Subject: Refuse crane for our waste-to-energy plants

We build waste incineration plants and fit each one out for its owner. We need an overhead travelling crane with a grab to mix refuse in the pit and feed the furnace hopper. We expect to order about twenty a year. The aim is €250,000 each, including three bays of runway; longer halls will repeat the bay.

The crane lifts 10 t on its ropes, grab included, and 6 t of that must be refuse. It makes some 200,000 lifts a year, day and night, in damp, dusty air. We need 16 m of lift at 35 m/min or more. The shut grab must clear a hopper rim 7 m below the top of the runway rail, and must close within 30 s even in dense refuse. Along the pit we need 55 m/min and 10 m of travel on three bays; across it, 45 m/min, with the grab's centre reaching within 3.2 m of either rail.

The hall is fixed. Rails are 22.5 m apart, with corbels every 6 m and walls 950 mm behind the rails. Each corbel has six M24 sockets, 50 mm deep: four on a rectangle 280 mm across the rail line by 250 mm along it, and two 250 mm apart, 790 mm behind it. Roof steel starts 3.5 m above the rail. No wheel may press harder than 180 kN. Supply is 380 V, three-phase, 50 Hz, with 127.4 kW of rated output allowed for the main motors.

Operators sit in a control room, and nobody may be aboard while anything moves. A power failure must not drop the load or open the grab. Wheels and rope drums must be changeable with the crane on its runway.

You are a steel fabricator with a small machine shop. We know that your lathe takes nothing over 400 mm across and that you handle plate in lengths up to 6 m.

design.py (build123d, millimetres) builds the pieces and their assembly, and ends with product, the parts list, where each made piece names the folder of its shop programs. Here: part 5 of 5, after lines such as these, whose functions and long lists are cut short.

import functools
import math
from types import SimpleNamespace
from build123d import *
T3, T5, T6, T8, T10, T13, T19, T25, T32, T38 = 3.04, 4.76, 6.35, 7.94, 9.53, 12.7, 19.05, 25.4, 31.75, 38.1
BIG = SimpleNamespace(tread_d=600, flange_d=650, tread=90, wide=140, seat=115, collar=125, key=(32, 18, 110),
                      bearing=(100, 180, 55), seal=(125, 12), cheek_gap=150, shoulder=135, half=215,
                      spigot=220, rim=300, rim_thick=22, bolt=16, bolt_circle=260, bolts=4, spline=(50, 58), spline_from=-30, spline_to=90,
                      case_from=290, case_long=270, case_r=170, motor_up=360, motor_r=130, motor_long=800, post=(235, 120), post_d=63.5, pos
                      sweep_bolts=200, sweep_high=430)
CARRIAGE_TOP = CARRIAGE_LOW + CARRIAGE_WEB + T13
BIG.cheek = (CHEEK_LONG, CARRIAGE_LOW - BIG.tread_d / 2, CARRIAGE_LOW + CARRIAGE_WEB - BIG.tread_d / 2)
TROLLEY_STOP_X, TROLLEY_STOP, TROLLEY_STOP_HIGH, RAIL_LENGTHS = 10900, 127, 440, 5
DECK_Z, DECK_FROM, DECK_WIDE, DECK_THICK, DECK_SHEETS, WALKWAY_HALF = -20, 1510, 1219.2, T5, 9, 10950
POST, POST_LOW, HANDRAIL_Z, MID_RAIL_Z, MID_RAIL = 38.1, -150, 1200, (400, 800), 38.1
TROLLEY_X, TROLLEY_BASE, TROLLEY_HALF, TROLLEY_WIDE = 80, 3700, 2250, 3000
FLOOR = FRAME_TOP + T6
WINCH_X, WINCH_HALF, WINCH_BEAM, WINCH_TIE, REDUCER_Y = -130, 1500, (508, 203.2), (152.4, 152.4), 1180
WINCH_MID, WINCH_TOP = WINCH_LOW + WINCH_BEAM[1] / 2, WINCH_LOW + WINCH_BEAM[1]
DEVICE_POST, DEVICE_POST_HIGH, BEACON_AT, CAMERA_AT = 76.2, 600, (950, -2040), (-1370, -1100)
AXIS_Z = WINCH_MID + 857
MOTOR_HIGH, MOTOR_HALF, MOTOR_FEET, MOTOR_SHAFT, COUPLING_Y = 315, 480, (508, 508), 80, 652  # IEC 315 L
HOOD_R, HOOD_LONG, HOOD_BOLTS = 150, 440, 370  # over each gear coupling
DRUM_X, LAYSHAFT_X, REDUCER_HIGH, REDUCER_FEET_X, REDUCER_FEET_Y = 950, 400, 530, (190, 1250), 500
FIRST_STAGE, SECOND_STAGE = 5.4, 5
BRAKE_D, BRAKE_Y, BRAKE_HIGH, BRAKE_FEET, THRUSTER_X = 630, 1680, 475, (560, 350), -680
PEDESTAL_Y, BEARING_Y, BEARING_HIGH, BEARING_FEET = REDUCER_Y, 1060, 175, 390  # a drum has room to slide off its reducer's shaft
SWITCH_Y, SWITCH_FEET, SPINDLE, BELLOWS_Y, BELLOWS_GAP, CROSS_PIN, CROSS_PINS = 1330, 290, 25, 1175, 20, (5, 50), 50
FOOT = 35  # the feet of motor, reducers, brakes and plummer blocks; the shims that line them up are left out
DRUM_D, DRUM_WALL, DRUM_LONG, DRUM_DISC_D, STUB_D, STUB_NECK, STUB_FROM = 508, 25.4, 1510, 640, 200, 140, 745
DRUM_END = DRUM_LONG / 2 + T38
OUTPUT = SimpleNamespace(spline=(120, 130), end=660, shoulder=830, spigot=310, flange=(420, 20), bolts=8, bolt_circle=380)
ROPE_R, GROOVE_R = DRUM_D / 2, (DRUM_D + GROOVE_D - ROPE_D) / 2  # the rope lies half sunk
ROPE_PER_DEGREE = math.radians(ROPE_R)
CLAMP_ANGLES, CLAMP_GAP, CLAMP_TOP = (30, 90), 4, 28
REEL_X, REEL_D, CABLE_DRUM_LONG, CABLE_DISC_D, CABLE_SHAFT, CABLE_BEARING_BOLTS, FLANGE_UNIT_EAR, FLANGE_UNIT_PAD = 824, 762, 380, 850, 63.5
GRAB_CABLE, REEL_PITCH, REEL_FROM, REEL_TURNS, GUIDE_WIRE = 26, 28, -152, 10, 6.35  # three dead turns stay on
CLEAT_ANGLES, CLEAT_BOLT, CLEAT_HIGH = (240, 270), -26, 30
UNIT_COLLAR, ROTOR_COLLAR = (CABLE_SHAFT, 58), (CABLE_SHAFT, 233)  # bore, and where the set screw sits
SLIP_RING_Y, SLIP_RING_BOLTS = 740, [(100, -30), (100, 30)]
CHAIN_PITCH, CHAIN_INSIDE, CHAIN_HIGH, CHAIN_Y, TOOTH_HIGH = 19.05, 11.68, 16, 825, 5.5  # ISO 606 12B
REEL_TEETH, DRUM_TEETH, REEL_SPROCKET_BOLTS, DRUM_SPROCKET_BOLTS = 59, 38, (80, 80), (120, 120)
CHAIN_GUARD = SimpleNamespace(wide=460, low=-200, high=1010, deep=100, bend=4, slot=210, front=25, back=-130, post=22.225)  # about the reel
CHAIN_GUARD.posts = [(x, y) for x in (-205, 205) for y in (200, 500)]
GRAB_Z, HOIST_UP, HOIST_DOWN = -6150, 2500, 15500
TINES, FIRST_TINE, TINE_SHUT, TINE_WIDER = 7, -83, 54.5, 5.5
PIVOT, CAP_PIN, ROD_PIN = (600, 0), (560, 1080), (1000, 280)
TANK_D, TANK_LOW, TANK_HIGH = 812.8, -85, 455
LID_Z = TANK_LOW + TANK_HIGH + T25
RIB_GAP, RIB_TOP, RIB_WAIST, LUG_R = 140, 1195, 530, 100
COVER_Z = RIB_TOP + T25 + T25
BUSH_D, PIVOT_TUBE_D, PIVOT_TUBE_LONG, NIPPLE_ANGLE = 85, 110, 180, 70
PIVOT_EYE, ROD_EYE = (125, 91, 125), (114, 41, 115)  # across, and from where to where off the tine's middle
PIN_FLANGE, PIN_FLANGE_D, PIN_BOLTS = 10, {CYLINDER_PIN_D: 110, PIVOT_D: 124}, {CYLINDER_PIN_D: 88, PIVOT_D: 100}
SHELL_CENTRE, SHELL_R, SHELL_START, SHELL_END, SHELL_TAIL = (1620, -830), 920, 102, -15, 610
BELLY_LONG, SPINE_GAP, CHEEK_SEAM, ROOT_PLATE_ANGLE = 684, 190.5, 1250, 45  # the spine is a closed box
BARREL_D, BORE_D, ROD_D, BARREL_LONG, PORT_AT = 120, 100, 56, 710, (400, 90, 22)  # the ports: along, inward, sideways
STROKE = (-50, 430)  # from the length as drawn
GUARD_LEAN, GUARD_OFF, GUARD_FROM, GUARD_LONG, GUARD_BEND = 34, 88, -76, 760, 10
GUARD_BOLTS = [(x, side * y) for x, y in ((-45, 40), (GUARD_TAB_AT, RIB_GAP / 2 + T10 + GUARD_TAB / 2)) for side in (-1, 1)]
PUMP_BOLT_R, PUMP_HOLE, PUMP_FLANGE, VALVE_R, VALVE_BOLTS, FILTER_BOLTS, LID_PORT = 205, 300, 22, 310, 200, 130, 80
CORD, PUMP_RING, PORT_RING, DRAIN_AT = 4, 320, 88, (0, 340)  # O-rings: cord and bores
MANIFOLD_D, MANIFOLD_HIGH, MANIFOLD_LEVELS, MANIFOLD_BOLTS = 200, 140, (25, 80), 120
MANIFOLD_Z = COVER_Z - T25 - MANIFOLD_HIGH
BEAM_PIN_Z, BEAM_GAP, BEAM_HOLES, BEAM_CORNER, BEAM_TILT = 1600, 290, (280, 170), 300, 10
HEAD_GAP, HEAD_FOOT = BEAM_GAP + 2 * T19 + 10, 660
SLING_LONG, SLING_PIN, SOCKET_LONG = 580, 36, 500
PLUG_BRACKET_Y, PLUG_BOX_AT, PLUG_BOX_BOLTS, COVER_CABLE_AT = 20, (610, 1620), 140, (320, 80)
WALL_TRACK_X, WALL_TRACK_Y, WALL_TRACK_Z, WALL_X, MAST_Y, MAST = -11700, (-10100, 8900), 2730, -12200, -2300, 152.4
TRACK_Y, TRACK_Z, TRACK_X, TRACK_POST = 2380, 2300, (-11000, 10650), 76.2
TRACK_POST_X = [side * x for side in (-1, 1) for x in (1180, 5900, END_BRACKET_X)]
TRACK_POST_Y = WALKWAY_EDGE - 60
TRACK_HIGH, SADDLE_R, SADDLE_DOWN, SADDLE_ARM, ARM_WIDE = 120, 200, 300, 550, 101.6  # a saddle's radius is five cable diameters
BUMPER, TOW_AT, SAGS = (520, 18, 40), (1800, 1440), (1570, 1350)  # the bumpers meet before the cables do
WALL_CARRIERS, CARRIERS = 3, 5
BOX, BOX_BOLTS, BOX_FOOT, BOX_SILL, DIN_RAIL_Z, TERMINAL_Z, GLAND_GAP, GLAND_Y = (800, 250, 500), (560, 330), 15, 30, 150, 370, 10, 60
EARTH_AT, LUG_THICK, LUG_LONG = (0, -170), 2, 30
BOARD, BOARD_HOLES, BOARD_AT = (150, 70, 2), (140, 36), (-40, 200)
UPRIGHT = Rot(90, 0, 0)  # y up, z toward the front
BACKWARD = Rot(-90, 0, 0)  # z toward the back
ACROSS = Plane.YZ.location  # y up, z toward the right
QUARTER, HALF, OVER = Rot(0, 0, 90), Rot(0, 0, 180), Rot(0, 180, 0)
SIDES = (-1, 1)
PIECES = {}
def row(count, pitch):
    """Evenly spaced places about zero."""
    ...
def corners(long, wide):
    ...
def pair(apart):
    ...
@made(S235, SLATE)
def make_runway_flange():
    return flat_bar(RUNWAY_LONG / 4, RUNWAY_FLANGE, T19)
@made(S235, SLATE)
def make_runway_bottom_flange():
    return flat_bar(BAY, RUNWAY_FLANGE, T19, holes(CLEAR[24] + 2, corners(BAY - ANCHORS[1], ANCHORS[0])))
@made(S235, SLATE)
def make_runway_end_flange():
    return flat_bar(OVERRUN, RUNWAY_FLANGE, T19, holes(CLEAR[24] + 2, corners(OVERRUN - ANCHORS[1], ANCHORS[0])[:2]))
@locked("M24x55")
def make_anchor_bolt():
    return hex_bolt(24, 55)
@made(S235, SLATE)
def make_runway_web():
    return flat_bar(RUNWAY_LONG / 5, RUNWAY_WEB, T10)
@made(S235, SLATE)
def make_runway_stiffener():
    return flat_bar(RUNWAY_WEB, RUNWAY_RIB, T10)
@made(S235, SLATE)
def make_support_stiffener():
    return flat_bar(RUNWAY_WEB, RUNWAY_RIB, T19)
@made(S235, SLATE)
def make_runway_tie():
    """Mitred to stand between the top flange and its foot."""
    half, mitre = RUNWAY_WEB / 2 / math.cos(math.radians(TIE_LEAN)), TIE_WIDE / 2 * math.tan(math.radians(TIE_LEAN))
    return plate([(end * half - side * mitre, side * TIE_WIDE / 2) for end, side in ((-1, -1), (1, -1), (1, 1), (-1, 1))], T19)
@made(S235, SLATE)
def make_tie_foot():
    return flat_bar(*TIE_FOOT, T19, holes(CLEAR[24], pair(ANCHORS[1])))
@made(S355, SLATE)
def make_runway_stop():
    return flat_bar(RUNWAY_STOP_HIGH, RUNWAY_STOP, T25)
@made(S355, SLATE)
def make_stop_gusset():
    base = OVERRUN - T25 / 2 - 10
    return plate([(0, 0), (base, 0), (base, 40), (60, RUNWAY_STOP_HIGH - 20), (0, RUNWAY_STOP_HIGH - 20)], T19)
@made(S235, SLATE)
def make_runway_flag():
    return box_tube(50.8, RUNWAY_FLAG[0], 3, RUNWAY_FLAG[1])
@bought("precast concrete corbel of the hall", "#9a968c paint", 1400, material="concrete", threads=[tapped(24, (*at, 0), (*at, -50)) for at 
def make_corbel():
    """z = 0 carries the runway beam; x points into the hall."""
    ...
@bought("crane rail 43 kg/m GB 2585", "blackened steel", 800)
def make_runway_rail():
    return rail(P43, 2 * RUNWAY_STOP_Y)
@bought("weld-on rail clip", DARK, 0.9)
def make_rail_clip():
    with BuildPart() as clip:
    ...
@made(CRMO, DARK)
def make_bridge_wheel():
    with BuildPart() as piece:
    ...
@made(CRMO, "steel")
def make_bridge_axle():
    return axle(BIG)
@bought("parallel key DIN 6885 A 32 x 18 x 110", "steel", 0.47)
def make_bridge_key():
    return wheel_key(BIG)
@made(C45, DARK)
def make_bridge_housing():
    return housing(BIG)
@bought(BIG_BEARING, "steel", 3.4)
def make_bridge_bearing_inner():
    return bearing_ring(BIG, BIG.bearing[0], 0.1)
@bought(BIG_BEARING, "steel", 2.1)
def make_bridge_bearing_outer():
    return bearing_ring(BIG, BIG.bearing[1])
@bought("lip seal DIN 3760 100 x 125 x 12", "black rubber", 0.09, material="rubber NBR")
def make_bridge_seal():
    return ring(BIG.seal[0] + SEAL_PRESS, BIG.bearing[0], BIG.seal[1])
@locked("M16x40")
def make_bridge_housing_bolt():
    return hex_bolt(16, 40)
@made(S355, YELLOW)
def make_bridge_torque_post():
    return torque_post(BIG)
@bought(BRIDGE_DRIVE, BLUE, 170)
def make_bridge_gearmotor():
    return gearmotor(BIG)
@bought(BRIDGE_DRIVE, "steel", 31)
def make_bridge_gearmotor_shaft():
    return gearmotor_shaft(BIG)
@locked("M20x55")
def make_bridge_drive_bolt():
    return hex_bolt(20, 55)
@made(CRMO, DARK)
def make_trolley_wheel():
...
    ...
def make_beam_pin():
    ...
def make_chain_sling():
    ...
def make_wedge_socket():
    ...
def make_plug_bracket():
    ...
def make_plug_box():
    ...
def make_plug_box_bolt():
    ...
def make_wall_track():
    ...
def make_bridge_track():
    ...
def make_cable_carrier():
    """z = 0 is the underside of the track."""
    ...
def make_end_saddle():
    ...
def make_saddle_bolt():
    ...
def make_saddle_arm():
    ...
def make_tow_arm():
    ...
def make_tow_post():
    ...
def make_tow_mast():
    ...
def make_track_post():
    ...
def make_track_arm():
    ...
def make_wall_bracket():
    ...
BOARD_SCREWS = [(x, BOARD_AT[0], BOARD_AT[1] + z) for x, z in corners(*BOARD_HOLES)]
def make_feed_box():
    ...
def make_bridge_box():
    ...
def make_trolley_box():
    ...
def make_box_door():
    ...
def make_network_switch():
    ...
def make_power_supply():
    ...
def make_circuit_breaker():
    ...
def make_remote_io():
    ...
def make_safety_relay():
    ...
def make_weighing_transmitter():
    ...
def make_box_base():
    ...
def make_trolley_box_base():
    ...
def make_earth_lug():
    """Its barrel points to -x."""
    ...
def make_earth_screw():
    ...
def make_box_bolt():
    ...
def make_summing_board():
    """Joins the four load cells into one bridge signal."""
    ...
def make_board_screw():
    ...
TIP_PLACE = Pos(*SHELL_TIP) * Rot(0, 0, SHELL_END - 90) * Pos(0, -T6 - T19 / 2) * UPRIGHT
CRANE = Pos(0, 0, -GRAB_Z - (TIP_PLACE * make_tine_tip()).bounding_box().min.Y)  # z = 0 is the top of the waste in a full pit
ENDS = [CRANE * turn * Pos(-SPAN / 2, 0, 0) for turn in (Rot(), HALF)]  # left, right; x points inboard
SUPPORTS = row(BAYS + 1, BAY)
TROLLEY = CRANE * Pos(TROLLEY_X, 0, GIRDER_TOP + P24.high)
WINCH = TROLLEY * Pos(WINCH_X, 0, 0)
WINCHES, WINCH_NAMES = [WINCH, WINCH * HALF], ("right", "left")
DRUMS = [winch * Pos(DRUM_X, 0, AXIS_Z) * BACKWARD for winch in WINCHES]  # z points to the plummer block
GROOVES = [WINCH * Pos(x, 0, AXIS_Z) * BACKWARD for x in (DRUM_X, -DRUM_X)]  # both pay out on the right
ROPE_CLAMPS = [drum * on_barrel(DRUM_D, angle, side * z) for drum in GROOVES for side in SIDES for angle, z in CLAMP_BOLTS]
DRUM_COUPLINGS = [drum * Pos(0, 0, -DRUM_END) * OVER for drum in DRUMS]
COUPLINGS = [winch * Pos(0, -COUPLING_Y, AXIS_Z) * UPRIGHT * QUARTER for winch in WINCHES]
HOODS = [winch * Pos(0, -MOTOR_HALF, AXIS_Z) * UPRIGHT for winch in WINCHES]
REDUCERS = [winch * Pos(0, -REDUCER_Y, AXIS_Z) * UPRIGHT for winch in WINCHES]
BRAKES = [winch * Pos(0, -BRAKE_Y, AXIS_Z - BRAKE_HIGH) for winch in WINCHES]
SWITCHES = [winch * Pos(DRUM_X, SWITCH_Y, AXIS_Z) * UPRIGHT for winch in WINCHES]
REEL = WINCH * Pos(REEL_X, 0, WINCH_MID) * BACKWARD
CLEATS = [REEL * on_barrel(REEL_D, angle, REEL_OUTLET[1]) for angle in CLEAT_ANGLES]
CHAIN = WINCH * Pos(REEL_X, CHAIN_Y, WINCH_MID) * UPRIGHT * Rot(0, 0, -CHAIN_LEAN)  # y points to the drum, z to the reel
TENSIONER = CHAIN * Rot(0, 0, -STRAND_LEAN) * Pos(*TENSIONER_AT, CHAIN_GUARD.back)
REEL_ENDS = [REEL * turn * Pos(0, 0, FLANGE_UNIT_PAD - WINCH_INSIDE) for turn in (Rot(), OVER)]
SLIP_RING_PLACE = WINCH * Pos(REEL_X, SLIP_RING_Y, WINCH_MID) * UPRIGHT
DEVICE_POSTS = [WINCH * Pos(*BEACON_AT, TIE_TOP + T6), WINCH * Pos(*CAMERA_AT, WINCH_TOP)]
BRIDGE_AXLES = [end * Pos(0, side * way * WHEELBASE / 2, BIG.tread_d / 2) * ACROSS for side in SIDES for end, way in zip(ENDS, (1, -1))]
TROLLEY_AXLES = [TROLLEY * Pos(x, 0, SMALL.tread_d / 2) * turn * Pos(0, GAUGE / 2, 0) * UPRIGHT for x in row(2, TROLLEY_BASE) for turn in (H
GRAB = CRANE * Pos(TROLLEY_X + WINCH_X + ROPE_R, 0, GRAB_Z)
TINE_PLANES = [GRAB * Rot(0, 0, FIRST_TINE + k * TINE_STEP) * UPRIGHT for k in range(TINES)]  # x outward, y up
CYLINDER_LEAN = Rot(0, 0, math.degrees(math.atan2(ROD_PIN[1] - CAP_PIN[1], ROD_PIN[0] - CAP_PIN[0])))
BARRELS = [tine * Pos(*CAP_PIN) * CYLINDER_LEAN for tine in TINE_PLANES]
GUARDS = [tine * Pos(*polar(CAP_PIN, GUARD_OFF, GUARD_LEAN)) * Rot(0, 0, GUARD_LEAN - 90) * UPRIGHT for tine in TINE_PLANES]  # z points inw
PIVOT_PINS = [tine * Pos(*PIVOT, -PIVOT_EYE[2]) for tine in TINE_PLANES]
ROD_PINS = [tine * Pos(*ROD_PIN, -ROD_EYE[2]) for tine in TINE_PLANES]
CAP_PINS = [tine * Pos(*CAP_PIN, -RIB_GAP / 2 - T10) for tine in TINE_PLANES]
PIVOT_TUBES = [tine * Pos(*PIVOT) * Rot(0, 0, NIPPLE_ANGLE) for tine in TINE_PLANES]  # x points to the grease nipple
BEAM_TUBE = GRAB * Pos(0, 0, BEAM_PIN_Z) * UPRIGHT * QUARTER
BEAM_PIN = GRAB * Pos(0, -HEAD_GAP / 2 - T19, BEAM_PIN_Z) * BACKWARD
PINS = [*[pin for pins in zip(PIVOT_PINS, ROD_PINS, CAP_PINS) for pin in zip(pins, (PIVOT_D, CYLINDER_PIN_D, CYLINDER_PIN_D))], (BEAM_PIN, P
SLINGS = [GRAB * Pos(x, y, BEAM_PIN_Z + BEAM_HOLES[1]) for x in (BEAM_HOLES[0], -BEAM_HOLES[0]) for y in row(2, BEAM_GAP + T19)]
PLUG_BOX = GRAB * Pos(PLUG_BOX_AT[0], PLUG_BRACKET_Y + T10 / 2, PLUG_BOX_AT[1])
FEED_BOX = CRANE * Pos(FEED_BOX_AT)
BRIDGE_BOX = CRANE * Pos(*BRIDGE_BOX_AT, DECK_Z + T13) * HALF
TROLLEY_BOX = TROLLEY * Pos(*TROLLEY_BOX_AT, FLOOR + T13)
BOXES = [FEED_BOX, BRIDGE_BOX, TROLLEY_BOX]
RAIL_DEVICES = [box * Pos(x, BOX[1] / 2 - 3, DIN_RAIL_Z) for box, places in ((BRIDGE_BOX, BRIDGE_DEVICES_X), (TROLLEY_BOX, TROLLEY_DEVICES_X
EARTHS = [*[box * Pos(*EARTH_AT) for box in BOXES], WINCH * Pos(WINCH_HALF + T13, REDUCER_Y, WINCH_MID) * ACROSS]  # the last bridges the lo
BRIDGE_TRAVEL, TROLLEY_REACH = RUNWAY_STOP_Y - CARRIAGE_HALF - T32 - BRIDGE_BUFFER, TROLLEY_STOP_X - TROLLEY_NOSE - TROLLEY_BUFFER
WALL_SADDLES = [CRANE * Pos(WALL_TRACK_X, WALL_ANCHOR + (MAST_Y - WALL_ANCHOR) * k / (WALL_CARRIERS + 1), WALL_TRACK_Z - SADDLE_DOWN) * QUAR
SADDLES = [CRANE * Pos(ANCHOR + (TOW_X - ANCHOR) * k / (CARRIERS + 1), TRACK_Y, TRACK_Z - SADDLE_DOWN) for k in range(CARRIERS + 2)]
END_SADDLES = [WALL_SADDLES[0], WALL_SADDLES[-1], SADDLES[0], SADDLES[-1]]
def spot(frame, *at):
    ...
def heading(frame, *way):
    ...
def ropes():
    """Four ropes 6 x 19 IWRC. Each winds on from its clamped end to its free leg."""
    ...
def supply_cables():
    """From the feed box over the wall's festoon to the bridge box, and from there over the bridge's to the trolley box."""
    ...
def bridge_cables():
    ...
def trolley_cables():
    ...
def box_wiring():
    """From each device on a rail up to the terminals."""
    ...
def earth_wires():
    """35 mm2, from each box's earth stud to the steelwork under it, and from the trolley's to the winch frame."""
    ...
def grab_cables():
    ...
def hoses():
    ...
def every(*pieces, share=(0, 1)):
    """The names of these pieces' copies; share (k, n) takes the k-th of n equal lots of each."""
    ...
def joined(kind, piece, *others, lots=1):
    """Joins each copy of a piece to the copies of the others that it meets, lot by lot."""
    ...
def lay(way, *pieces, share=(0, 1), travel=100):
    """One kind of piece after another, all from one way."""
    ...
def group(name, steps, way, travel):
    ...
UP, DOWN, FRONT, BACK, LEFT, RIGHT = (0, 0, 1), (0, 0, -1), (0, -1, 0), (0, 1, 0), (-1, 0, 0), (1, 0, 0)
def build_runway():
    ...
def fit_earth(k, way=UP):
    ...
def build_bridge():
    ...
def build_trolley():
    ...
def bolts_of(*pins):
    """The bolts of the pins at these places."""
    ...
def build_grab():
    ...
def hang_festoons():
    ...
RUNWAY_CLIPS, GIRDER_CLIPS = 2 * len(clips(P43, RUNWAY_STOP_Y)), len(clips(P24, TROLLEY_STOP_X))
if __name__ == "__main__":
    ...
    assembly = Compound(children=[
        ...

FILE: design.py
        *[winch * Pos(DRUM_X, PEDESTAL_Y, AXIS_Z - BEARING_HIGH - T25 / 2) * make_pedestal_pad() for winch in WINCHES],  # Pedestal pad
        *[post * make_device_post() for post in DEVICE_POSTS],  # Device post
        DEVICE_POSTS[0] * Pos(0, 0, DEVICE_POST_HIGH) * make_beacon(),  # Beacon-1
        DEVICE_POSTS[1] * Pos(0, 0, DEVICE_POST_HIGH) * make_camera(),  # Camera-1

        WINCH * Pos(0, 0, AXIS_Z) * UPRIGHT * make_hoist_motor(),  # Hoist motor-1
        WINCH * Pos(0, 0, AXIS_Z) * UPRIGHT * QUARTER * make_hoist_rotor(),  # Hoist rotor-1
        *[WINCH * Pos(*at, AXIS_Z - MOTOR_HIGH + FOOT) * make_motor_bolt() for at in corners(*MOTOR_FEET)],  # Motor bolt
        *[at * Rot(180, 0, 0) * make_motor_coupling() for at in COUPLINGS],  # Motor coupling
        *[at * make_reducer_coupling() for at in COUPLINGS],  # Reducer coupling
        *[at * Pos(*bolt, COUPLING_FLANGE) * make_coupling_bolt() for at in COUPLINGS for bolt in FLANGE_BOLTS],  # Coupling bolt
        *[hood * make_hood_flange() for hood in HOODS],  # Hood flange
        *[hood * Pos(0, 0, T5) * make_coupling_hood() for hood in HOODS],  # Coupling hood
        *[hood * Pos(*at, T5) * make_hood_bolt() for hood in HOODS for at in pair(HOOD_BOLTS)],  # Hood bolt
        *[reducer * make_reducer_case() for reducer in REDUCERS],  # Reducer case
        *[reducer * QUARTER * make_reducer_input() for reducer in REDUCERS],  # Reducer input
        *[reducer * Pos(LAYSHAFT_X, 0, 0) * make_reducer_layshaft() for reducer in REDUCERS],  # Reducer layshaft
        *[reducer * Pos(DRUM_X, 0, 0) * make_reducer_output() for reducer in REDUCERS],  # Reducer output
        *[winch * Pos(x, y - REDUCER_Y, AXIS_Z - REDUCER_HIGH + FOOT) * make_reducer_bolt() for winch in WINCHES for x in REDUCER_FEET_X for y in row(2, REDUCER_FEET_Y)],  # Reducer bolt
        *[brake * Pos(0, 0, BRAKE_HIGH) * UPRIGHT * QUARTER * make_brake_drum() for brake in BRAKES],  # Brake drum
        *[brake * Pos(0, 0, BRAKE_HIGH) * UPRIGHT * make_brake() for brake in BRAKES],  # Brake
        *[brake * Pos(THRUSTER_X, 0, FOOT) * make_thruster() for brake in BRAKES],  # Thruster
        *[brake * Pos(*at, FOOT) * make_brake_bolt() for brake in BRAKES for at in corners(*BRAKE_FEET)],  # Brake bolt
        *[drum * make_right_hand_rope_drum() for drum in GROOVES],  # Right hand rope drum
        *[drum * make_left_hand_rope_drum() for drum in GROOVES],  # Left hand rope drum
        *[drum * make_right_hand_rope_end() for drum in GROOVES],  # Right hand rope end
        *[drum * make_left_hand_rope_end() for drum in GROOVES],  # Left hand rope end
        *[drum * Pos(0, 0, DRUM_END - T38 / 2) * make_drum_disc() for drum in DRUMS],  # Drum disc
        *[at * Pos(0, 0, -T38 / 2) * make_coupling_disc() for at in DRUM_COUPLINGS],  # Coupling disc
        *[at * make_drum_coupling() for at in DRUM_COUPLINGS],  # Drum coupling
        *[at * Pos(*bolt, OUTPUT.flange[1]) * make_drum_coupling_bolt() for at in DRUM_COUPLINGS for bolt in COUPLING_BOLTS],  # Drum coupling bolt
        *[drum * Pos(0, 0, STUB_FROM) * make_drum_stub() for drum in DRUMS],  # Drum stub
        *[clamp * make_rope_clamp() for clamp in ROPE_CLAMPS],  # Rope clamp
        *[clamp * Pos(0, 0, CLAMP_TOP) * make_clamp_bolt() for clamp in ROPE_CLAMPS],  # Clamp bolt
        *[winch * Pos(DRUM_X, BEARING_Y, AXIS_Z) * UPRIGHT * make_plummer_block() for winch in WINCHES],  # Plummer block
        *[drum * Pos(0, 0, BEARING_Y - BIG.bearing[2] / 2) * make_plummer_bearing() for drum in DRUMS],  # Plummer bearing
        *[drum * Pos(0, 0, STUB_FROM + STUB_GROOVE) * make_drum_circlip() for drum in DRUMS],  # Drum circlip
        *[winch * Pos(DRUM_X + x, BEARING_Y, AXIS_Z - BEARING_HIGH + FOOT) * make_plummer_bolt() for winch in WINCHES for x in row(2, BEARING_FEET)],  # Plummer bolt
        *[switch * make_limit_switch() for switch in SWITCHES],  # Limit switch
        *[switch * make_limit_switch_shaft() for switch in SWITCHES],  # Limit switch shaft
        *[drum * Pos(0, 0, BELLOWS_Y) * make_bellows_coupling() for drum in DRUMS],  # Bellows coupling
        *[drum * Pos(-CROSS_PIN[1] / 2, 0, BELLOWS_Y + z) * ACROSS * make_cross_pin() for drum in DRUMS for z in row(2, CROSS_PINS)],  # Cross pin
        *[winch * Pos(DRUM_X + x, SWITCH_Y, AXIS_Z - BEARING_HIGH + 10) * make_switch_bolt() for winch in WINCHES for x in row(2, SWITCH_FEET)],  # Switch bolt

        DRUMS[0] * Pos(0, 0, CHAIN_Y) * make_drum_sprocket(),  # Drum sprocket-1
        REEL * Pos(0, 0, CHAIN_Y) * make_cable_sprocket(),  # Cable sprocket-1
        REEL * Pos(0, 0, CHAIN_Y - T10) * make_sprocket_flange(),  # Sprocket flange-1
        *[shaft * Pos(*at, CHAIN_Y + T10 / 2) * make_sprocket_bolt()
          for shaft, bolts in ((DRUMS[0], DRUM_SPROCKET_BOLTS), (REEL, REEL_SPROCKET_BOLTS)) for at in corners(*bolts)],  # Sprocket bolt
        CHAIN * make_roller_chain(),  # Roller chain-1
        TENSIONER * make_chain_tensioner(),  # Chain tensioner-1
        CHAIN * Pos(0, 0, CHAIN_GUARD.front) * OVER * make_chain_guard(),  # Chain guard-1
        CHAIN * Pos(0, 0, CHAIN_GUARD.back - T6 / 2) * make_chain_guard_back(),  # Chain guard back-1
        *[CHAIN * Pos(*at, CHAIN_GUARD.back) * make_chain_guard_post() for at in CHAIN_GUARD.posts],  # Chain guard post
        *[at * make_chain_guard_bolt() for at in (*[CHAIN * Pos(*post, CHAIN_GUARD.front) for post in CHAIN_GUARD.posts], TENSIONER * Pos(0, 0, -T6) * OVER)],  # Chain guard bolt
        REEL * make_cable_drum(),  # Cable drum-1
        REEL * Pos(0, 0, REEL_FROM + 1.5 * REEL_PITCH) * make_cable_guide(),  # Cable guide-1
        *[at * make_cable_cleat() for at in CLEATS],  # Cable cleat
        *[at * Pos(0, CLEAT_BOLT, CLEAT_HIGH) * make_cleat_bolt() for at in CLEATS],  # Cleat bolt
        *[REEL * Pos(0, 0, z) * make_cable_disc() for z in row(2, CABLE_DRUM_LONG + T6)],  # Cable disc
        REEL * make_cable_shaft(),  # Cable shaft-1
        *[end * Pos(0, 0, -FLANGE_UNIT_PAD / 2) * make_flange_unit_pad() for end in REEL_ENDS],  # Flange unit pad
        *[end * make_flange_unit() for end in REEL_ENDS],  # Flange unit
        *[end * make_flange_unit_bearing() for end in REEL_ENDS],  # Flange unit bearing
        *[end * Pos(*at, FLANGE_UNIT_EAR) * make_flange_unit_bolt() for end in REEL_ENDS for at in pair(CABLE_BEARING_BOLTS)],  # Flange unit bolt
        SLIP_RING_PLACE * make_slip_ring(),  # Slip ring-1
        SLIP_RING_PLACE * make_slip_ring_rotor(),  # Slip ring rotor-1
        *[hub * Pos(bore / 2 + 10, 0, z) * ACROSS * make_set_screw()
          for hubs, (bore, z) in ((REEL_ENDS, UNIT_COLLAR), ([SLIP_RING_PLACE], ROTOR_COLLAR)) for hub in hubs],  # Set screw
        SLIP_RING_PLACE * Pos(0, 0, -T10 / 2) * make_slip_ring_arm(),  # Slip ring arm-1
        *[SLIP_RING_PLACE * Pos(*at, -T10) * OVER * make_slip_ring_bolt() for at in SLIP_RING_BOLTS],  # Slip ring bolt

        GRAB * Pos(0, 0, TANK_LOW) * make_tank_shell(),  # Tank shell-1
        GRAB * Pos(0, 0, TANK_LOW - T13 / 2) * make_tank_floor(),  # Tank floor-1
        GRAB * Pos(*DRAIN_AT, TANK_LOW - T13) * OVER * make_drain_plug(),  # Drain plug-1
        GRAB * Pos(0, 0, LID_Z - T25 / 2) * make_tank_lid(),  # Tank lid-1
        GRAB * Pos(0, 0, LID_Z + 0.4 * CORD) * make_pump_seal(),  # Pump seal-1
        *[GRAB * Pos(*at, LID_Z + 0.4 * CORD) * make_port_seal() for at in (VALVE_AT, FILTER_AT)],  # Port seal
        *[tine * Pos(0, 0, z) * make_body_rib() for tine in TINE_PLANES for z in row(2, RIB_GAP + T10)],  # Body rib
        *[at * Pos(0, 0, -PIVOT_TUBE_LONG / 2) * make_pivot_tube() for at in PIVOT_TUBES],  # Pivot tube
        *[at * Pos(0, 0, -PIVOT_TUBE_LONG / 2) * make_pivot_bush() for at in PIVOT_TUBES],  # Pivot bush
        *[at * Pos(PIVOT_TUBE_D / 2, 0, 0) * ACROSS * make_grease_nipple() for at in (*PIVOT_TUBES, BEAM_TUBE)],  # Grease nipple
        GRAB * Pos(0, 0, RIB_TOP + T25 / 2) * make_top_ring(),  # Top ring-1
        GRAB * Pos(0, 0, COVER_Z - T25 / 2) * make_grab_cover(),  # Grab cover-1
        *[GRAB * Pos(*at, COVER_Z) * make_cover_bolt() for at in COVER_BOLTS],  # Cover bolt
        *[guard * Pos(0, 0, T13 / 2) * make_guard_pad() for guard in GUARDS],  # Guard pad
        *[guard * Pos(*at, T13 / 2) * make_guard_tab() for guard in GUARDS for at in GUARD_BOLTS[2:]],  # Guard tab
        *[guard * Pos(GUARD_FROM, 0, -T5) * make_cylinder_guard() for guard in GUARDS],  # Cylinder guard
        *[guard * Pos(*at, -T5) * OVER * make_guard_bolt() for guard in GUARDS for at in GUARD_BOLTS],  # Guard bolt
        GRAB * Pos(0, 0, LID_Z) * make_pump_set(),  # Pump set-1
        GRAB * Pos(0, 0, LID_Z) * make_pump_rotor(),  # Pump rotor-1
        *[GRAB * Pos(*at, LID_Z + PUMP_FLANGE) * make_pump_bolt() for at in PUMP_BOLTS],  # Pump bolt
        GRAB * Pos(*VALVE_AT, LID_Z) * Rot(0, 0, VALVE_ANGLE) * make_valve_block(),  # Valve block-1
        GRAB * Pos(*FILTER_AT, LID_Z) * Rot(0, 0, FILTER_ANGLE) * make_oil_filter(),  # Oil filter-1
        *[GRAB * Pos(*at, LID_Z + 10) * make_lid_bolt() for at in LID_BOLTS],  # Lid bolt
        GRAB * Pos(0, 0, MANIFOLD_Z) * make_manifold(),  # Manifold-1
        *[GRAB * Pos(*at, COVER_Z) * make_manifold_bolt() for at in pair(MANIFOLD_BOLTS)],  # Manifold bolt

        *[tine * Pos(0, 0, z) * make_tine_cheek() for tine in TINE_PLANES for z in row(2, SPINE_GAP + T8)],  # Tine cheek
        *[tine * Pos(0, 0, z) * make_cheek_tail() for tine in TINE_PLANES for z in row(2, SPINE_GAP + T5)],  # Cheek tail
        *[tine * Pos(*BELLY_FROM) * Rot(0, 0, ROOT_PLATE_ANGLE) * BACKWARD * make_root_plate() for tine in TINE_PLANES],  # Root plate
        *[tine * Pos(*SPINE_TIP) * Rot(0, 0, SHELL_END) * Pos(-NOSE_PLATE[0], 0) * UPRIGHT * make_nose_plate() for tine in TINE_PLANES],  # Nose plate
        *[tine * make_tine_back() for tine in TINE_PLANES],  # Tine back
        *[tine * Pos(*BELLY_FROM) * Rot(0, 0, BELLY_ANGLE) * Pos(BELLY_LONG / 2, -T6 / 2) * UPRIGHT * make_tine_belly() for tine in TINE_PLANES],  # Tine belly
        *[tine * make_left_shell() for tine in TINE_PLANES],  # Left shell
        *[tine * make_right_shell() for tine in TINE_PLANES],  # Right shell
        *[tine * TIP_PLACE * make_tine_tip() for tine in TINE_PLANES],  # Tine tip
        *[tine * Pos(*PIVOT) * turn * Pos(0, 0, PIVOT_EYE[1]) * make_pivot_eye() for tine in TINE_PLANES for turn in (Rot(), OVER)],  # Pivot eye
        *[tine * Pos(*ROD_PIN) * turn * Pos(0, 0, ROD_EYE[1]) * make_rod_eye() for tine in TINE_PLANES for turn in (Rot(), OVER)],  # Rod eye
        *[at * make_pivot_pin() for at in PIVOT_PINS],  # Pivot pin
        *[barrel * make_cylinder_barrel() for barrel in BARRELS],  # Cylinder barrel
        *[tine * Pos(*ROD_PIN) * CYLINDER_LEAN * make_cylinder_rod() for tine in TINE_PLANES],  # Cylinder rod
        *[at * make_cap_pin() for at in CAP_PINS],  # Cap pin
        *[at * make_rod_pin() for at in ROD_PINS],  # Rod pin
        *[pin * Pos(*at, -PIN_FLANGE) * OVER * make_pin_bolt() for pin, bore in PINS for at in pin_bolts(bore)],  # Pin bolt

        *[GRAB * Pos(0, y, BEAM_PIN_Z) * UPRIGHT * make_head_lug() for y in row(2, HEAD_GAP + T19)],  # Head lug
        *[GRAB * Pos(0, y, BEAM_PIN_Z) * UPRIGHT * make_beam_plate() for y in row(2, BEAM_GAP + T19)],  # Beam plate
        BEAM_TUBE * Pos(0, 0, 1 - HEAD_GAP / 2) * make_beam_tube(),  # Beam tube-1
        BEAM_PIN * make_beam_pin(),  # Beam pin-1
        *[sling * make_chain_sling() for sling in SLINGS],  # Chain sling
        *[sling * Pos(0, 0, SLING_LONG) * make_wedge_socket() for sling in SLINGS],  # Wedge socket
        GRAB * Pos(0, PLUG_BRACKET_Y, 0) * UPRIGHT * make_plug_bracket(),  # Plug bracket-1
        PLUG_BOX * make_plug_box(),  # Plug box-1
        *[PLUG_BOX * Pos(x, -T10, 0) * UPRIGHT * make_plug_box_bolt() for x in row(2, PLUG_BOX_BOLTS)],  # Plug box bolt

        *[CRANE * Pos(WALL_X, sum(WALL_TRACK_Y) / 2 + y, WALL_TRACK_Z + TRACK_HIGH + TRACK_POST / 2) * ACROSS * make_wall_bracket() for y in SUPPORTS],  # Wall bracket
        CRANE * Pos(WALL_TRACK_X, sum(WALL_TRACK_Y) / 2, WALL_TRACK_Z) * QUARTER * make_wall_track(),  # Wall track-1
        *[CRANE * Pos(x, TRACK_POST_Y, DECK_Z) * make_track_post() for x in TRACK_POST_X],  # Track post

        *[CRANE * Pos(x, TRACK_POST_Y + 50, TRACK_Z + TRACK_HIGH + POST / 2) * UPRIGHT * make_track_arm() for x in TRACK_POST_X],  # Track arm
        CRANE * Pos(sum(TRACK_X) / 2, TRACK_Y, TRACK_Z) * make_bridge_track(),  # Bridge track-1
        *[at * Pos(0, 0, SADDLE_DOWN) * make_cable_carrier() for at in WALL_SADDLES[1:-1] + SADDLES[1:-1]],  # Cable carrier
        *[at * make_end_saddle() for at in END_SADDLES],  # End saddle
        *[at * Pos(0, 0, -T19) * OVER * make_saddle_bolt() for at in END_SADDLES],  # Saddle bolt
        *[at * Rot(0, 0, turn) * make_saddle_arm() for at, turn in zip(END_SADDLES, (-90, 90, -90))],  # Saddle arm
        SADDLES[-1] * QUARTER * make_tow_arm(),  # Tow arm-1
        TROLLEY * Pos(*TOW_AT, FLOOR) * make_tow_post(),  # Tow post-1
        ENDS[0] * Pos(0, MAST_Y, CARRIAGE_TOP) * make_tow_mast(),  # Tow mast-1
        *[box * Pos(0, 0, -T13 / 2) * make_box_base() for box in (FEED_BOX, BRIDGE_BOX)],  # Box base
        TROLLEY_BOX * Pos(0, 0, -T13 / 2) * make_trolley_box_base(),  # Trolley box base-1
        FEED_BOX * make_feed_box(),  # Feed box-1
        BRIDGE_BOX * make_bridge_box(),  # Bridge box-1
        TROLLEY_BOX * make_trolley_box(),  # Trolley box-1
        *[box * make_box_door() for box in BOXES],  # Box door
        *[box * Pos(*at, BOX_FOOT) * make_box_bolt() for box in BOXES for at in corners(*BOX_BOLTS)],  # Box bolt
        *[at * make_earth_lug() for at in EARTHS],  # Earth lug
        *[at * Pos(0, 0, LUG_THICK) * make_earth_screw() for at in EARTHS],  # Earth screw
        RAIL_DEVICES[0] * make_network_switch(),  # Network switch-1
        RAIL_DEVICES[1] * make_circuit_breaker(),  # Circuit breaker-1
        RAIL_DEVICES[2] * make_power_supply(),  # Power supply-1
        RAIL_DEVICES[5] * make_weighing_transmitter(),  # Weighing transmitter-1
        *[RAIL_DEVICES[k] * make_remote_io() for k in (3, 6)],  # Remote io
        *[RAIL_DEVICES[k] * make_safety_relay() for k in (4, 7)],  # Safety relay
        TROLLEY_BOX * Pos(0, *BOARD_AT) * UPRIGHT * make_summing_board(),  # Summing board-1
        *[TROLLEY_BOX * Pos(at) * UPRIGHT * Pos(0, 0, BOARD[2]) * make_board_screw() for at in BOARD_SCREWS],  # Board screw
    ])

    TINE_NUMBERS = range(1, TINES + 1)
    WHEEL_SETS = (("Bridge", BRIDGE_AXLES, every("Runway rail")), ("Trolley", TROLLEY_AXLES, every("Trolley rail")[RAIL_LENGTHS // 2::RAIL_LENGTHS]))
    TROLLEY_TRAVEL = [side * TROLLEY_REACH - TROLLEY_X for side in SIDES]
    CARRIER_RUNS = [*[("runway", "bridge", at, k / (WALL_CARRIERS + 1), row(2, 2 * BRIDGE_TRAVEL)) for k, at in enumerate(WALL_SADDLES[1:-1], 1)],
                    *[("bridge", "trolley", at, k / (CARRIERS + 1), TROLLEY_TRAVEL) for k, at in enumerate(SADDLES[1:-1], 1)]]
    OPEN, SHUT = ({f"tine {n}": angle for n in TINE_NUMBERS} for angle in (0, TINE_SHUT))

    BODIES = {
        "runway": [],
        "bridge": every("Carriage top flange", "Carriage bottom flange", "Carriage web", "Carriage diaphragm", "Carriage cheek", "Joint pad", "Joint bolt",
                        "Joint dowel", "Sweep bolt", "Carriage step", "End toe board", "Access gate", "Gate switch", "Railing end",
                        "Rail sweep", "Buffer plate", "Buffer gusset", "Bridge buffer", "End post", "End handrail", "End mid rail", "Bridge housing", "Bridge bearing outer",
                        "Bridge seal", "Bridge housing bolt", "Bridge torque post", "Bridge gearmotor", "Bridge drive bolt", "Girder top flange",
                        "Girder bottom flange", "Girder sloped flange", "Girder upper web", "Girder lower web", "Girder web taper", "Girder diaphragm",
                        "Girder short diaphragm", "Bracket diaphragm", "Rail diaphragm", "Girder stringer", "Girder end plate", "Trolley rail", *every("Rail clip")[RUNWAY_CLIPS:], "Trolley stop",
                        "Walkway bracket", "Deck stiffener", "Walkway deck", "Toe board", "Handrail post", "Handrail", "Mid rail", "Rating plate", "Lamp hanger", "Lamp",
                        "Fitting bolt", "Siren strap", "Siren", "Distance sensor", "Track post", "Track arm", "Bridge track", "Tow mast", "Saddle arm-2",
                        "Saddle arm-3", "End saddle-2", "End saddle-3", "Saddle bolt-2", "Saddle bolt-3", "Bridge box", "Network switch", "Circuit breaker",
                        "Power supply", "Remote io-1", "Safety relay-1", "Girder flag", "Earth lug-2", "Earth screw-2", "Box base-2", *every("Box door", "Box bolt", share=(1, 3)),
                        *every("Travel switch pad", "Travel switch", "Travel switch bolt", share=(0, 2))),
        "trolley": every("Trolley side beam", "Trolley cross beam", "Side beam cap", "Trolley cheek", "Trolley buffer plate", "Trolley buffer", "Trolley end deck",
                         "Trolley side deck", "Trolley post", "Trolley handrail", "Trolley mid rail", "Trolley housing", "Trolley bearing outer", "Trolley seal",
                         "Trolley housing bolt", "Trolley torque post", "Trolley gearmotor", "Trolley drive bolt", "Cell pad", "Load cell", "Cell bolt",
                         "Winch foot", "Foot bolt", "Winch beam", "Winch tie", "Outrigger", "Platform", "Motor stand", "Motor pad", "Reducer stand",
                         "Reducer pad", "Brake stand", "Brake base", "Pedestal", "Pedestal pad", "Device post", "Beacon", "Camera", "Hoist motor", "Motor bolt",
                         "Reducer case", "Reducer bolt", "Brake", "Thruster", "Brake bolt", "Plummer block", "Plummer bolt", "Limit switch", "Switch bolt",
                         "Roller chain", "Flange unit pad", "Flange unit", "Flange unit bolt", "Slip ring", "Slip ring arm", "Slip ring bolt", "Tow post",
                         "Tow arm", "End saddle-4", "Saddle bolt-4", "Trolley box", "Summing board", "Board screw", "Trolley box base", *every("Box door", "Box bolt", share=(2, 3)),
                         "Railing pad", "Railing foot", "Railing bolt", "Platform post", "Platform handrail", "Platform mid rail", "Railing return", "Platform gate",
                         "Trolley end beam", "Buffer plate bolt", "Winch beam cap", "Hood flange", "Coupling hood", "Hood bolt", "Chain tensioner", "Chain guard",
                         "Chain guard back", "Chain guard post", "Chain guard bolt", "Weighing transmitter", "Remote io-2", "Safety relay-2",
                         *every("Travel switch pad", "Travel switch", "Travel switch bolt", "Earth lug", "Earth screw", share=(1, 2))),
        **{f"{kind.lower()} wheel {k + 1}": every(f"{kind} wheel", f"{kind} axle", f"{kind} key", f"{kind} bearing inner", share=(k, 4)) + every(f"{kind} gearmotor shaft")[k:k + 1]
           for kind, _, _ in WHEEL_SETS for k in range(4)},
        "hoist rotor": every("Hoist rotor", "Motor coupling", "Reducer coupling", "Coupling bolt", "Reducer input", "Brake drum"),
        **{f"{name} layshaft": every("Reducer layshaft", share=(k, 2)) for k, name in enumerate(WINCH_NAMES)},
        **{f"{name} drum": every("Reducer output", "Right hand rope drum", "Left hand rope drum", "Drum disc", "Coupling disc", "Drum coupling", "Drum coupling bolt",
                                 "Drum stub", "Right hand rope end", "Left hand rope end", "Rope clamp", "Clamp bolt", "Plummer bearing", "Limit switch shaft",
                                 "Drum circlip", "Bellows coupling", "Cross pin", *sprocket_parts, share=(k, 2))
           for k, (name, sprocket_parts) in enumerate(zip(WINCH_NAMES, (every("Drum sprocket-1", "Sprocket bolt", share=(0, 2)), [])))},
        "cable reel": every("Cable drum", "Cable guide", "Cable cleat", "Cleat bolt", "Cable disc", "Cable shaft", "Cable sprocket", "Sprocket flange", "Flange unit bearing",
                            "Slip ring rotor", "Set screw", *every("Sprocket bolt", share=(1, 2))),
        "beam": every("Beam plate", "Beam tube", "Chain sling", "Wedge socket") + every("Grease nipple")[TINES:],
        "grab": every("Tank shell", "Tank floor", "Tank lid", "Body rib", "Pivot tube", "Pivot bush", "Top ring", "Grab cover", "Cover bolt", "Guard pad", "Guard tab",
                      "Cylinder guard", "Guard bolt", "Pump set", "Pump bolt", "Valve block", "Oil filter", "Lid bolt", "Manifold", "Manifold bolt", "Cap pin",
                      "Head lug", "Beam pin", *bolts_of(*CAP_PINS, BEAM_PIN), "Plug bracket", "Plug box", "Plug box bolt", "Drain plug", "Pump seal", "Port seal",
                      *every("Grease nipple")[:TINES]),
        "pump rotor": every("Pump rotor"),
        **{f"tine {n}": every("Tine cheek", "Cheek tail", "Tine back", "Tine belly", "Left shell", "Right shell", "Tine tip", "Pivot eye", "Rod eye", "Pivot pin",
                              "Root plate", "Nose plate", "Rod pin", *bolts_of(PIVOT_PINS[n - 1], ROD_PINS[n - 1]), share=(n - 1, TINES)) for n in TINE_NUMBERS},
        **{f"barrel {n}": [f"Cylinder barrel-{n}"] for n in TINE_NUMBERS},
        **{f"rod {n}": [f"Cylinder rod-{n}"] for n in TINE_NUMBERS},
        **{f"carrier {n}": [name] for n, name in enumerate(every("Cable carrier"), 1)},
    }

    # Arc welds: each piece to those that follow it
    WELDS = [
        ("Runway web", "Runway web", "Runway flange", "Runway bottom flange", "Runway end flange", "Runway stiffener", "Support stiffener"),
        ("Runway bottom flange", "Runway bottom flange", "Runway end flange", "Runway stiffener", "Support stiffener"),
        ("Runway end flange", "Runway stiffener", "Support stiffener"), ("Runway tie", "Support stiffener", "Runway flange", "Tie foot"), ("Runway stop", "Stop gusset"),
        ("Runway flange", "Runway flange", "Runway stiffener", "Support stiffener", "Runway stop", "Stop gusset", "Runway flag", "Rail clip"),
        ("Travel switch pad", "Carriage bottom flange", "Trolley side beam"),
        ("Carriage web", "Carriage top flange", "Carriage bottom flange", "Carriage diaphragm", "Carriage cheek", "Joint pad", "Carriage step"),
        ("Carriage top flange", "Carriage diaphragm", "Carriage cheek", "Buffer plate", "Buffer gusset", "End post", "End toe board", "Tow mast"),
        ("Carriage cheek", "Buffer plate", "Bridge torque post"), ("Buffer plate", "Buffer gusset"), ("End post", "End handrail", "End mid rail", "End toe board", "Access gate"),
        ("Girder top flange", "Girder top flange", "Girder upper web", "Girder diaphragm", "Girder short diaphragm", "Girder end plate", "Trolley stop", "Girder flag", "Rail clip"),
        ("Girder upper web", "Girder upper web", "Girder lower web", "Girder web taper", "Girder diaphragm", "Girder short diaphragm", "Girder stringer", "Girder end plate"),
        ("Girder lower web", "Girder lower web", "Girder web taper", "Girder diaphragm", "Girder bottom flange", "Walkway bracket"),
        ("Girder web taper", "Girder bottom flange", "Girder sloped flange", "Walkway bracket"), ("Girder stringer", "Girder stringer"),
        ("Girder bottom flange", "Girder bottom flange", "Girder sloped flange"), ("Rail diaphragm", "Girder top flange", "Girder upper web"),
        ("Bracket diaphragm", "Girder top flange", "Girder upper web", "Girder web taper"), ("Deck stiffener", "Deck stiffener", "Walkway bracket", "Walkway deck"),
        ("Girder sloped flange", "Girder end plate"), ("Trolley rail", "Trolley rail"), ("Walkway deck", "Walkway deck", "Walkway bracket", "Toe board", "Track post", "Box base"),
        ("Toe board", "Toe board", "Walkway bracket", "Handrail post", "Lamp hanger"), ("Handrail post", "Handrail", "Mid rail"), ("Handrail", "Handrail", "Railing end"),
        ("Mid rail", "Mid rail", "Railing end", "Rating plate", "Siren strap"), ("Track arm", "Track post", "Bridge track"), ("Saddle arm", "Tow mast", "Track post"), ("Wall track", "Wall bracket"),
        ("Trolley side beam", "Trolley cross beam", "Side beam cap", "Trolley side deck", "Trolley end deck"),
        ("Trolley cheek", "Side beam cap", "Trolley torque post", "Trolley end beam", "Trolley end deck"),
        ("Trolley end deck", "Trolley cross beam", "Trolley end beam", "Trolley post", "Cell pad", "Trolley box base", "Tow post"), ("Trolley side deck", "Cell pad"),
        ("Trolley post", "Trolley handrail", "Trolley mid rail"), ("Tow post", "Tow arm"),
        ("Winch beam", "Winch tie", "Winch foot", "Outrigger", "Reducer stand", "Pedestal", "Flange unit pad", "Device post"),
        ("Winch beam cap", "Winch beam", "Winch foot"), ("Winch tie", "Motor stand", "Slip ring arm"), ("Platform", "Winch beam", "Outrigger", "Brake stand", "Device post"),
        ("Railing pad", "Outrigger", "Platform"), ("Railing return", "Platform handrail"),
        ("Platform post", "Railing foot", "Platform handrail", "Platform mid rail", "Railing return", "Platform gate"),
        ("Motor stand", "Motor pad"), ("Reducer stand", "Reducer pad"), ("Brake stand", "Brake base"), ("Pedestal", "Pedestal pad"),
        ("Right hand rope drum", "Left hand rope drum", "Drum disc", "Coupling disc"), ("Left hand rope drum", "Drum disc", "Coupling disc"), ("Drum disc", "Drum stub"),
        ("Hood flange", "Coupling hood"), ("Chain guard back", "Winch beam", "Chain guard post"),
        ("Cable disc", "Cable drum", "Cable shaft"), ("Cable drum", "Cable guide"), ("Cable shaft", "Sprocket flange"),
        ("Tank shell", "Tank floor", "Tank lid", "Body rib"), ("Body rib", "Tank lid", "Top ring"), ("Grab cover", "Head lug", "Plug bracket"), ("Beam tube", "Beam plate"),
    ]
    TINE_WELDS = [  # ribs, eyes and lugs are welded on a mandrel, which keeps their bores in line
        ("Body rib", "Pivot tube", "Guard pad"), ("Tine back", "Tine cheek", "Cheek tail", "Root plate", "Nose plate"), ("Root plate", "Tine cheek"),
        ("Tine belly", "Tine cheek", "Cheek tail", "Root plate", "Left shell", "Right shell"), ("Nose plate", "Cheek tail", "Left shell", "Right shell"),
        ("Left shell", "Right shell", "Tine tip"), ("Right shell", "Tine tip"),
    ]
    PRESS_FITS = [
        *[(f"{kind} axle", f"{kind} wheel", f"{kind} bearing inner") for kind, _, _ in WHEEL_SETS],
        *[(f"{kind} housing", f"{kind} seal") for kind, _, _ in WHEEL_SETS],
        ("Joint dowel", "Joint pad"), ("Hoist rotor", "Motor coupling"), ("Reducer input", "Reducer coupling", "Brake drum"), ("Drum stub", "Plummer bearing"),
        ("Cross pin", "Bellows coupling", "Drum stub", "Limit switch shaft"),
    ]
    CLAMPS = [
        ("Rail clip", "Runway rail", "Trolley rail"), ("Device post", "Beacon", "Camera"), ("End post", "Gate switch"),
        ("Bridge box", "Network switch", "Circuit breaker", "Power supply", "Remote io", "Safety relay"), ("Trolley box", "Weighing transmitter", "Remote io", "Safety relay"),
    ]

    product = {
        "name": "overhead grab bucket crane, 10 t, double girder",
        "yearly": 20,

        "pieces": PIECES,
        "bodies": BODIES,
        "joins": [
            *[join for names in WELDS for join in joined("weld", *names)],
            *[join for names in TINE_WELDS for join in joined("weld", *names, lots=TINES)],
            *[[f"{piece}-{2 * n - side}", other, "weld"] for n in TINE_NUMBERS for side, shell in enumerate(("Left shell", "Right shell")) for piece, other in (
                ("Cheek tail", f"{shell}-{n}"), ("Cheek tail", f"Tine cheek-{2 * n - side}"), ("Tine cheek", f"Pivot eye-{2 * n - 1 + side}"),
                ("Tine cheek", f"Rod eye-{2 * n - 1 + side}"), ("Body rib", f"Guard tab-{2 * n - side}"))],
            *[join for names in PRESS_FITS for join in joined("press", *names)],
            *joined("press", "Pivot tube", "Pivot bush", lots=TINES),
            *[join for names in CLAMPS for join in joined("clamp", *names)],
            *joined("snap", "Drum circlip", "Drum stub"),
            *[join for hand in ("Right", "Left") for join in joined("linked", f"{hand} hand rope end", f"{hand} hand rope drum")],
            *joined("linked", "Chain sling", "Beam plate", "Wedge socket"),
        ],
        "joints": [
            # three bays of it are drawn
            {"name": "bridge", "type": "slide", "on": "runway", "moves": "bridge", "at": spot(CRANE), "axis": BACK, "range": row(2, 2 * BRIDGE_TRAVEL)},
            {"name": "trolley", "type": "slide", "on": "bridge", "moves": "trolley", "at": spot(TROLLEY), "axis": RIGHT, "range": TROLLEY_TRAVEL},
            {"name": "hoist", "type": "cord", "on": "trolley", "moves": "beam", "at": spot(WINCH, ROPE_R, 0, AXIS_Z), "axis": DOWN, "range": [-HOIST_UP, HOIST_DOWN]},
            {"name": "tilt", "type": "hinge", "on": "beam", "moves": "grab", "at": spot(GRAB, 0, 0, BEAM_PIN_Z), "axis": BACK, "range": [-BEAM_TILT, BEAM_TILT], "holds_by": "load"},
            {"name": "grab pump", "type": "hinge", "on": "grab", "moves": "pump rotor", "at": spot(GRAB, 0, 0, LID_Z), "axis": UP},
            *[joint for n, tine, barrel in zip(TINE_NUMBERS, TINE_PLANES, BARRELS) for joint in (
                {"name": f"tine {n}", "type": "hinge", "on": "grab", "moves": f"tine {n}", "at": spot(tine, *PIVOT), "axis": heading(tine, 0, 0, -1), "range": [-TINE_WIDER, TINE_SHUT]},
                {"name": f"barrel {n}", "type": "hinge", "on": "grab", "moves": f"barrel {n}", "at": spot(barrel), "axis": heading(tine, 0, 0, -1)},
                {"name": f"rod {n}", "type": "slide", "on": f"barrel {n}", "moves": f"rod {n}", "at": spot(barrel, BARREL_LONG, 0, 0), "axis": heading(barrel, 1, 0, 0), "range": STROKE})],
            *[{"name": f"{kind.lower()} wheel {n}", "type": "hinge", "on": kind.lower(), "moves": f"{kind.lower()} wheel {n}", "at": spot(at), "axis": heading(at, 0, 0, 1)}
              for kind, axles, _ in WHEEL_SETS for n, at in enumerate(axles, 1)],
            *[{"name": name, "type": "hinge", "on": "trolley", "moves": name, "at": spot(WINCH, x, y, z), "axis": BACK} for name, x, y, z in (
                ("hoist rotor", 0, 0, AXIS_Z), ("right layshaft", LAYSHAFT_X, -REDUCER_Y, AXIS_Z), ("left layshaft", -LAYSHAFT_X, REDUCER_Y, AXIS_Z),
                ("left drum", -DRUM_X, 0, AXIS_Z), ("cable reel", REEL_X, 0, WINCH_MID))],
            {"name": "right drum", "type": "hinge", "on": "trolley", "moves": "right drum", "at": spot(WINCH, DRUM_X, 0, AXIS_Z), "axis": BACK,
             "range": [-HOIST_UP / ROPE_PER_DEGREE, HOIST_DOWN / ROPE_PER_DEGREE]},
            *[{"name": f"carrier {n}", "type": "slide", "on": track, "moves": f"carrier {n}", "at": spot(at, 0, 0, SADDLE_DOWN), "axis": heading(at, 1, 0, 0),
               "range": [share * end for end in travel]} for n, (track, _, at, share, travel) in enumerate(CARRIER_RUNS, 1)],
        ],
        "stops": [
            {"joint": "bridge", "at": -BRIDGE_TRAVEL, "between": ["Bridge buffer-1", "Runway stop-1"]},
            {"joint": "bridge", "at": BRIDGE_TRAVEL, "between": ["Bridge buffer-2", "Runway stop-2"]},
            {"joint": "trolley", "at": TROLLEY_TRAVEL[0], "between": ["Trolley buffer-2", "Trolley stop-2"]},
            {"joint": "trolley", "at": TROLLEY_TRAVEL[1], "between": ["Trolley buffer-3", "Trolley stop-1"]},
            *[{"joint": "tilt", "at": side * BEAM_TILT, "between": ["Grab cover-1", "Beam plate-1"]} for side in SIDES],
        ],
        "loops": [{"between": [f"rod {n}", f"tine {n}"], "at": spot(tine, *ROD_PIN), "axis": heading(tine, 0, 0, 1)} for n, tine in zip(TINE_NUMBERS, TINE_PLANES)],
        "couples": [
            *[{"follows": f"{kind.lower()} wheel {k + 1}", "drive": kind.lower(), "between": [f"{kind} wheel-{k + 1}", rails[k % 2]], "friction": True}
              for kind, _, rails in WHEEL_SETS for k in range(4)],
            {"follows": "hoist", "drive": "right drum", "ratio": ROPE_PER_DEGREE, "drum": "Right hand rope drum-1"},
            {"follows": "right layshaft", "drive": "right drum", "ratio": -SECOND_STAGE, "between": ["Reducer layshaft-1", "Reducer output-1"], "unit": True},
            {"follows": "hoist rotor", "drive": "right layshaft", "ratio": -FIRST_STAGE, "between": ["Reducer input-1", "Reducer layshaft-1"], "unit": True},
            {"follows": "left layshaft", "drive": "hoist rotor", "ratio": -1 / FIRST_STAGE, "between": ["Reducer layshaft-2", "Reducer input-2"], "unit": True},
            {"follows": "left drum", "drive": "left layshaft", "ratio": -1 / SECOND_STAGE, "between": ["Reducer output-2", "Reducer layshaft-2"], "unit": True},
            {"follows": "cable reel", "drive": "right drum", "between": ["Cable sprocket-1", "Drum sprocket-1"], "belt": "Roller chain-1"},
            *[{"follows": f"carrier {n}", "drive": tower, "ratio": share, "cable": True} for n, (_, tower, _, share, _) in enumerate(CARRIER_RUNS, 1)],
        ],
        "drives": [
            {"joint": "bridge", "by": ["Bridge gearmotor-1", "Bridge gearmotor shaft-1"], "rated": 9500, "peak": 19000, "speed": 1080, "brake": True},
            {"joint": "trolley", "by": ["Trolley gearmotor-1", "Trolley gearmotor shaft-1"], "rated": 5000, "peak": 10000, "speed": 835, "brake": True},
            {"joint": "right drum", "by": ["Hoist motor-1", "Hoist rotor-1"], "rated": 29500, "peak": 59000, "speed": 165, "brake": True},
            {"joint": "grab pump", "by": ["Pump set-1", "Pump rotor-1"], "rated": 143, "peak": 300, "speed": 8820},
            # One valve works all seven cylinders together, and its pilot check valves are their brake
            *[{"joint": f"tine {n}", "by": [f"Cylinder barrel-{n}", f"Cylinder rod-{n}"], "rated": 51000, "peak": 68000, "speed": 4, "brake": True} for n in TINE_NUMBERS],
        ],
        "tools": [{"on": "Tank floor-1", "at": spot(GRAB, 0, 0, TANK_LOW - T13), "payload_kg": 6000}],  # the load lies in the shells under this point
        "carries": [{"on": every("Left shell", "Right shell"), "newtons": 59_000}],
        # Supply: 380 V three-phase with earth, 127 kW, from the electrical room (250 A main breaker, main contactor, PLC, and a breaker
        # for each converter and contactor) to the feed box. Three cables run over both festoons, by way of the bridge box to the trolley box:
        #   hoist cable, 3 x 70 + 3 x 16 mm2, screened: hoist converter, 180 A -> hoist motor
        #   hybrid cable, 4 x 10 + two screened 4 x 4 + 24 x 1.5 mm2:
        #     4 x 10: pump contactor, 43 A -> slip ring -> cable drum -> plug box -> pump motor
        #     4 x 4 each: bridge converter, 24 A -> both bridge gearmotors; trolley converter, 11 A -> both trolley gearmotors
        #     21 of the 24 x 1.5: travel brakes 2 + 2; brake contactor, 380 V 2 A -> both thrusters 3; lighting, 220 V 3 A -> both lamps 2;
        #     380 V -> circuit breaker -> power supply 3; its 24 V on to the trolley box 2; the grab valve's solenoids 3; stop chain 4
        #   signal cable, 6 screened pairs and 4 fibres: hoist encoder 4 pairs, load 4-20 mA 1, overload relay 1; PLC -> network switch 2 fibres,
        #     network switch -> the trolley's remote I/O 2 fibres; a patch lead joins the bridge's
        # Power supply, 24 V 10 A -> network switch, remote I/O, safety relays, weighing transmitter, switches, sensors, siren, beacon, camera.
        # Remote I/O of the bridge: encoders and thermal protectors of its gearmotors (screened pairs in their cables), slow-down switches, distance sensor, siren.
        # Remote I/O of the trolley: the same of its gearmotors, its slow-down switches, both drums' absolute encoders, the hoist motor's protector, the beacon,
        # and the grab's tilt sensor (2 rings) and pump protector (1 ring); the solenoids take the other 3 small rings.
        # Weighing: transmitter, 10 V 60 mA -> summing board -> four load cells, whose screens end on the board. The millivolts stay on the trolley;
        # the transmitter's relay stops hoisting at 110% of 10 t.
        # Stop chain, 24 V, two channels, normally closed: the button on each box door, and through the safety relays both gate switches, the four final
        # travel switches, both drums' final limits and the overspeed switch. It drops the main contactor and sets all brakes, and is reset by key
        # from outside the gates, so that nothing moves while anyone is on the crane. Each box's earth stud is bonded to the steelwork.
        # Oil: tank -> pump -> valve block -> two hoses -> manifold -> two hoses to each cylinder; valve block -> filter -> tank.
        # Clips, trays and hose fittings are left out; each rope and the grab's cable is drawn in lengths, wound and hanging
        "cables": [*ropes(), *supply_cables(), *bridge_cables(), *trolley_cables(), *box_wiring(), *earth_wires(), *grab_cables(), *hoses()],
        "order": [
            *build_runway(),
            *lay(UP, "Saddle arm-1", "Box base-1", "Feed box"), *lay(UP, "Box bolt", share=(0, 3)), *fit_earth(0), *lay(FRONT, "Box door-1"),
            *group("bridge", build_bridge(), UP, 4000),
            {"group": "trolley", "steps": build_trolley()}, {"put": ["@trolley"], "path": [[0, 0, 100], [0, -300, 0], [0, 0, 2500]]},
            *hang_festoons(),
            *group("grab", build_grab(), DOWN, 500),
        ],
        "show": [
            {"move": {"right drum": -360}, "seconds": 0.6},
            {"move": {"trolley": -4500, "bridge": 2500}, "seconds": 1.2},
            {"move": {"right drum": 0}, "seconds": 0.7},
            {"move": {**SHUT, "grab pump": 360, "tilt": 0}, "seconds": 1.1},
            {"move": {"right drum": -540}, "seconds": 1},
            {"move": {"trolley": 5500, "bridge": -3500}, "seconds": 1.8},
            {"move": {**OPEN, "grab pump": 720, "tilt": 0}, "seconds": 0.8},
            {"move": {"trolley": 0, "bridge": 0, "right drum": 0}, "seconds": 1.2},
        ],
        "stands": False,
        "digs": every("Tine tip", "Left shell", "Right shell", "Tine cheek", "Cheek tail", "Tine back", "Nose plate"),
        "mounted": every("Corbel", "Wall bracket", "Saddle arm-1", "Box base-1"),
        "spec": {
            "grams": 53_500_000,
            "volts": 380,
            "watts": 127_400,
            "work": [{"drive": "rod 1", "by": "fluid", "out": "tine 1", "travel": TINE_SHUT, "newtons": 40_000_000, "rated": 141_000}],  # 180 bar on the piston
        },
    }
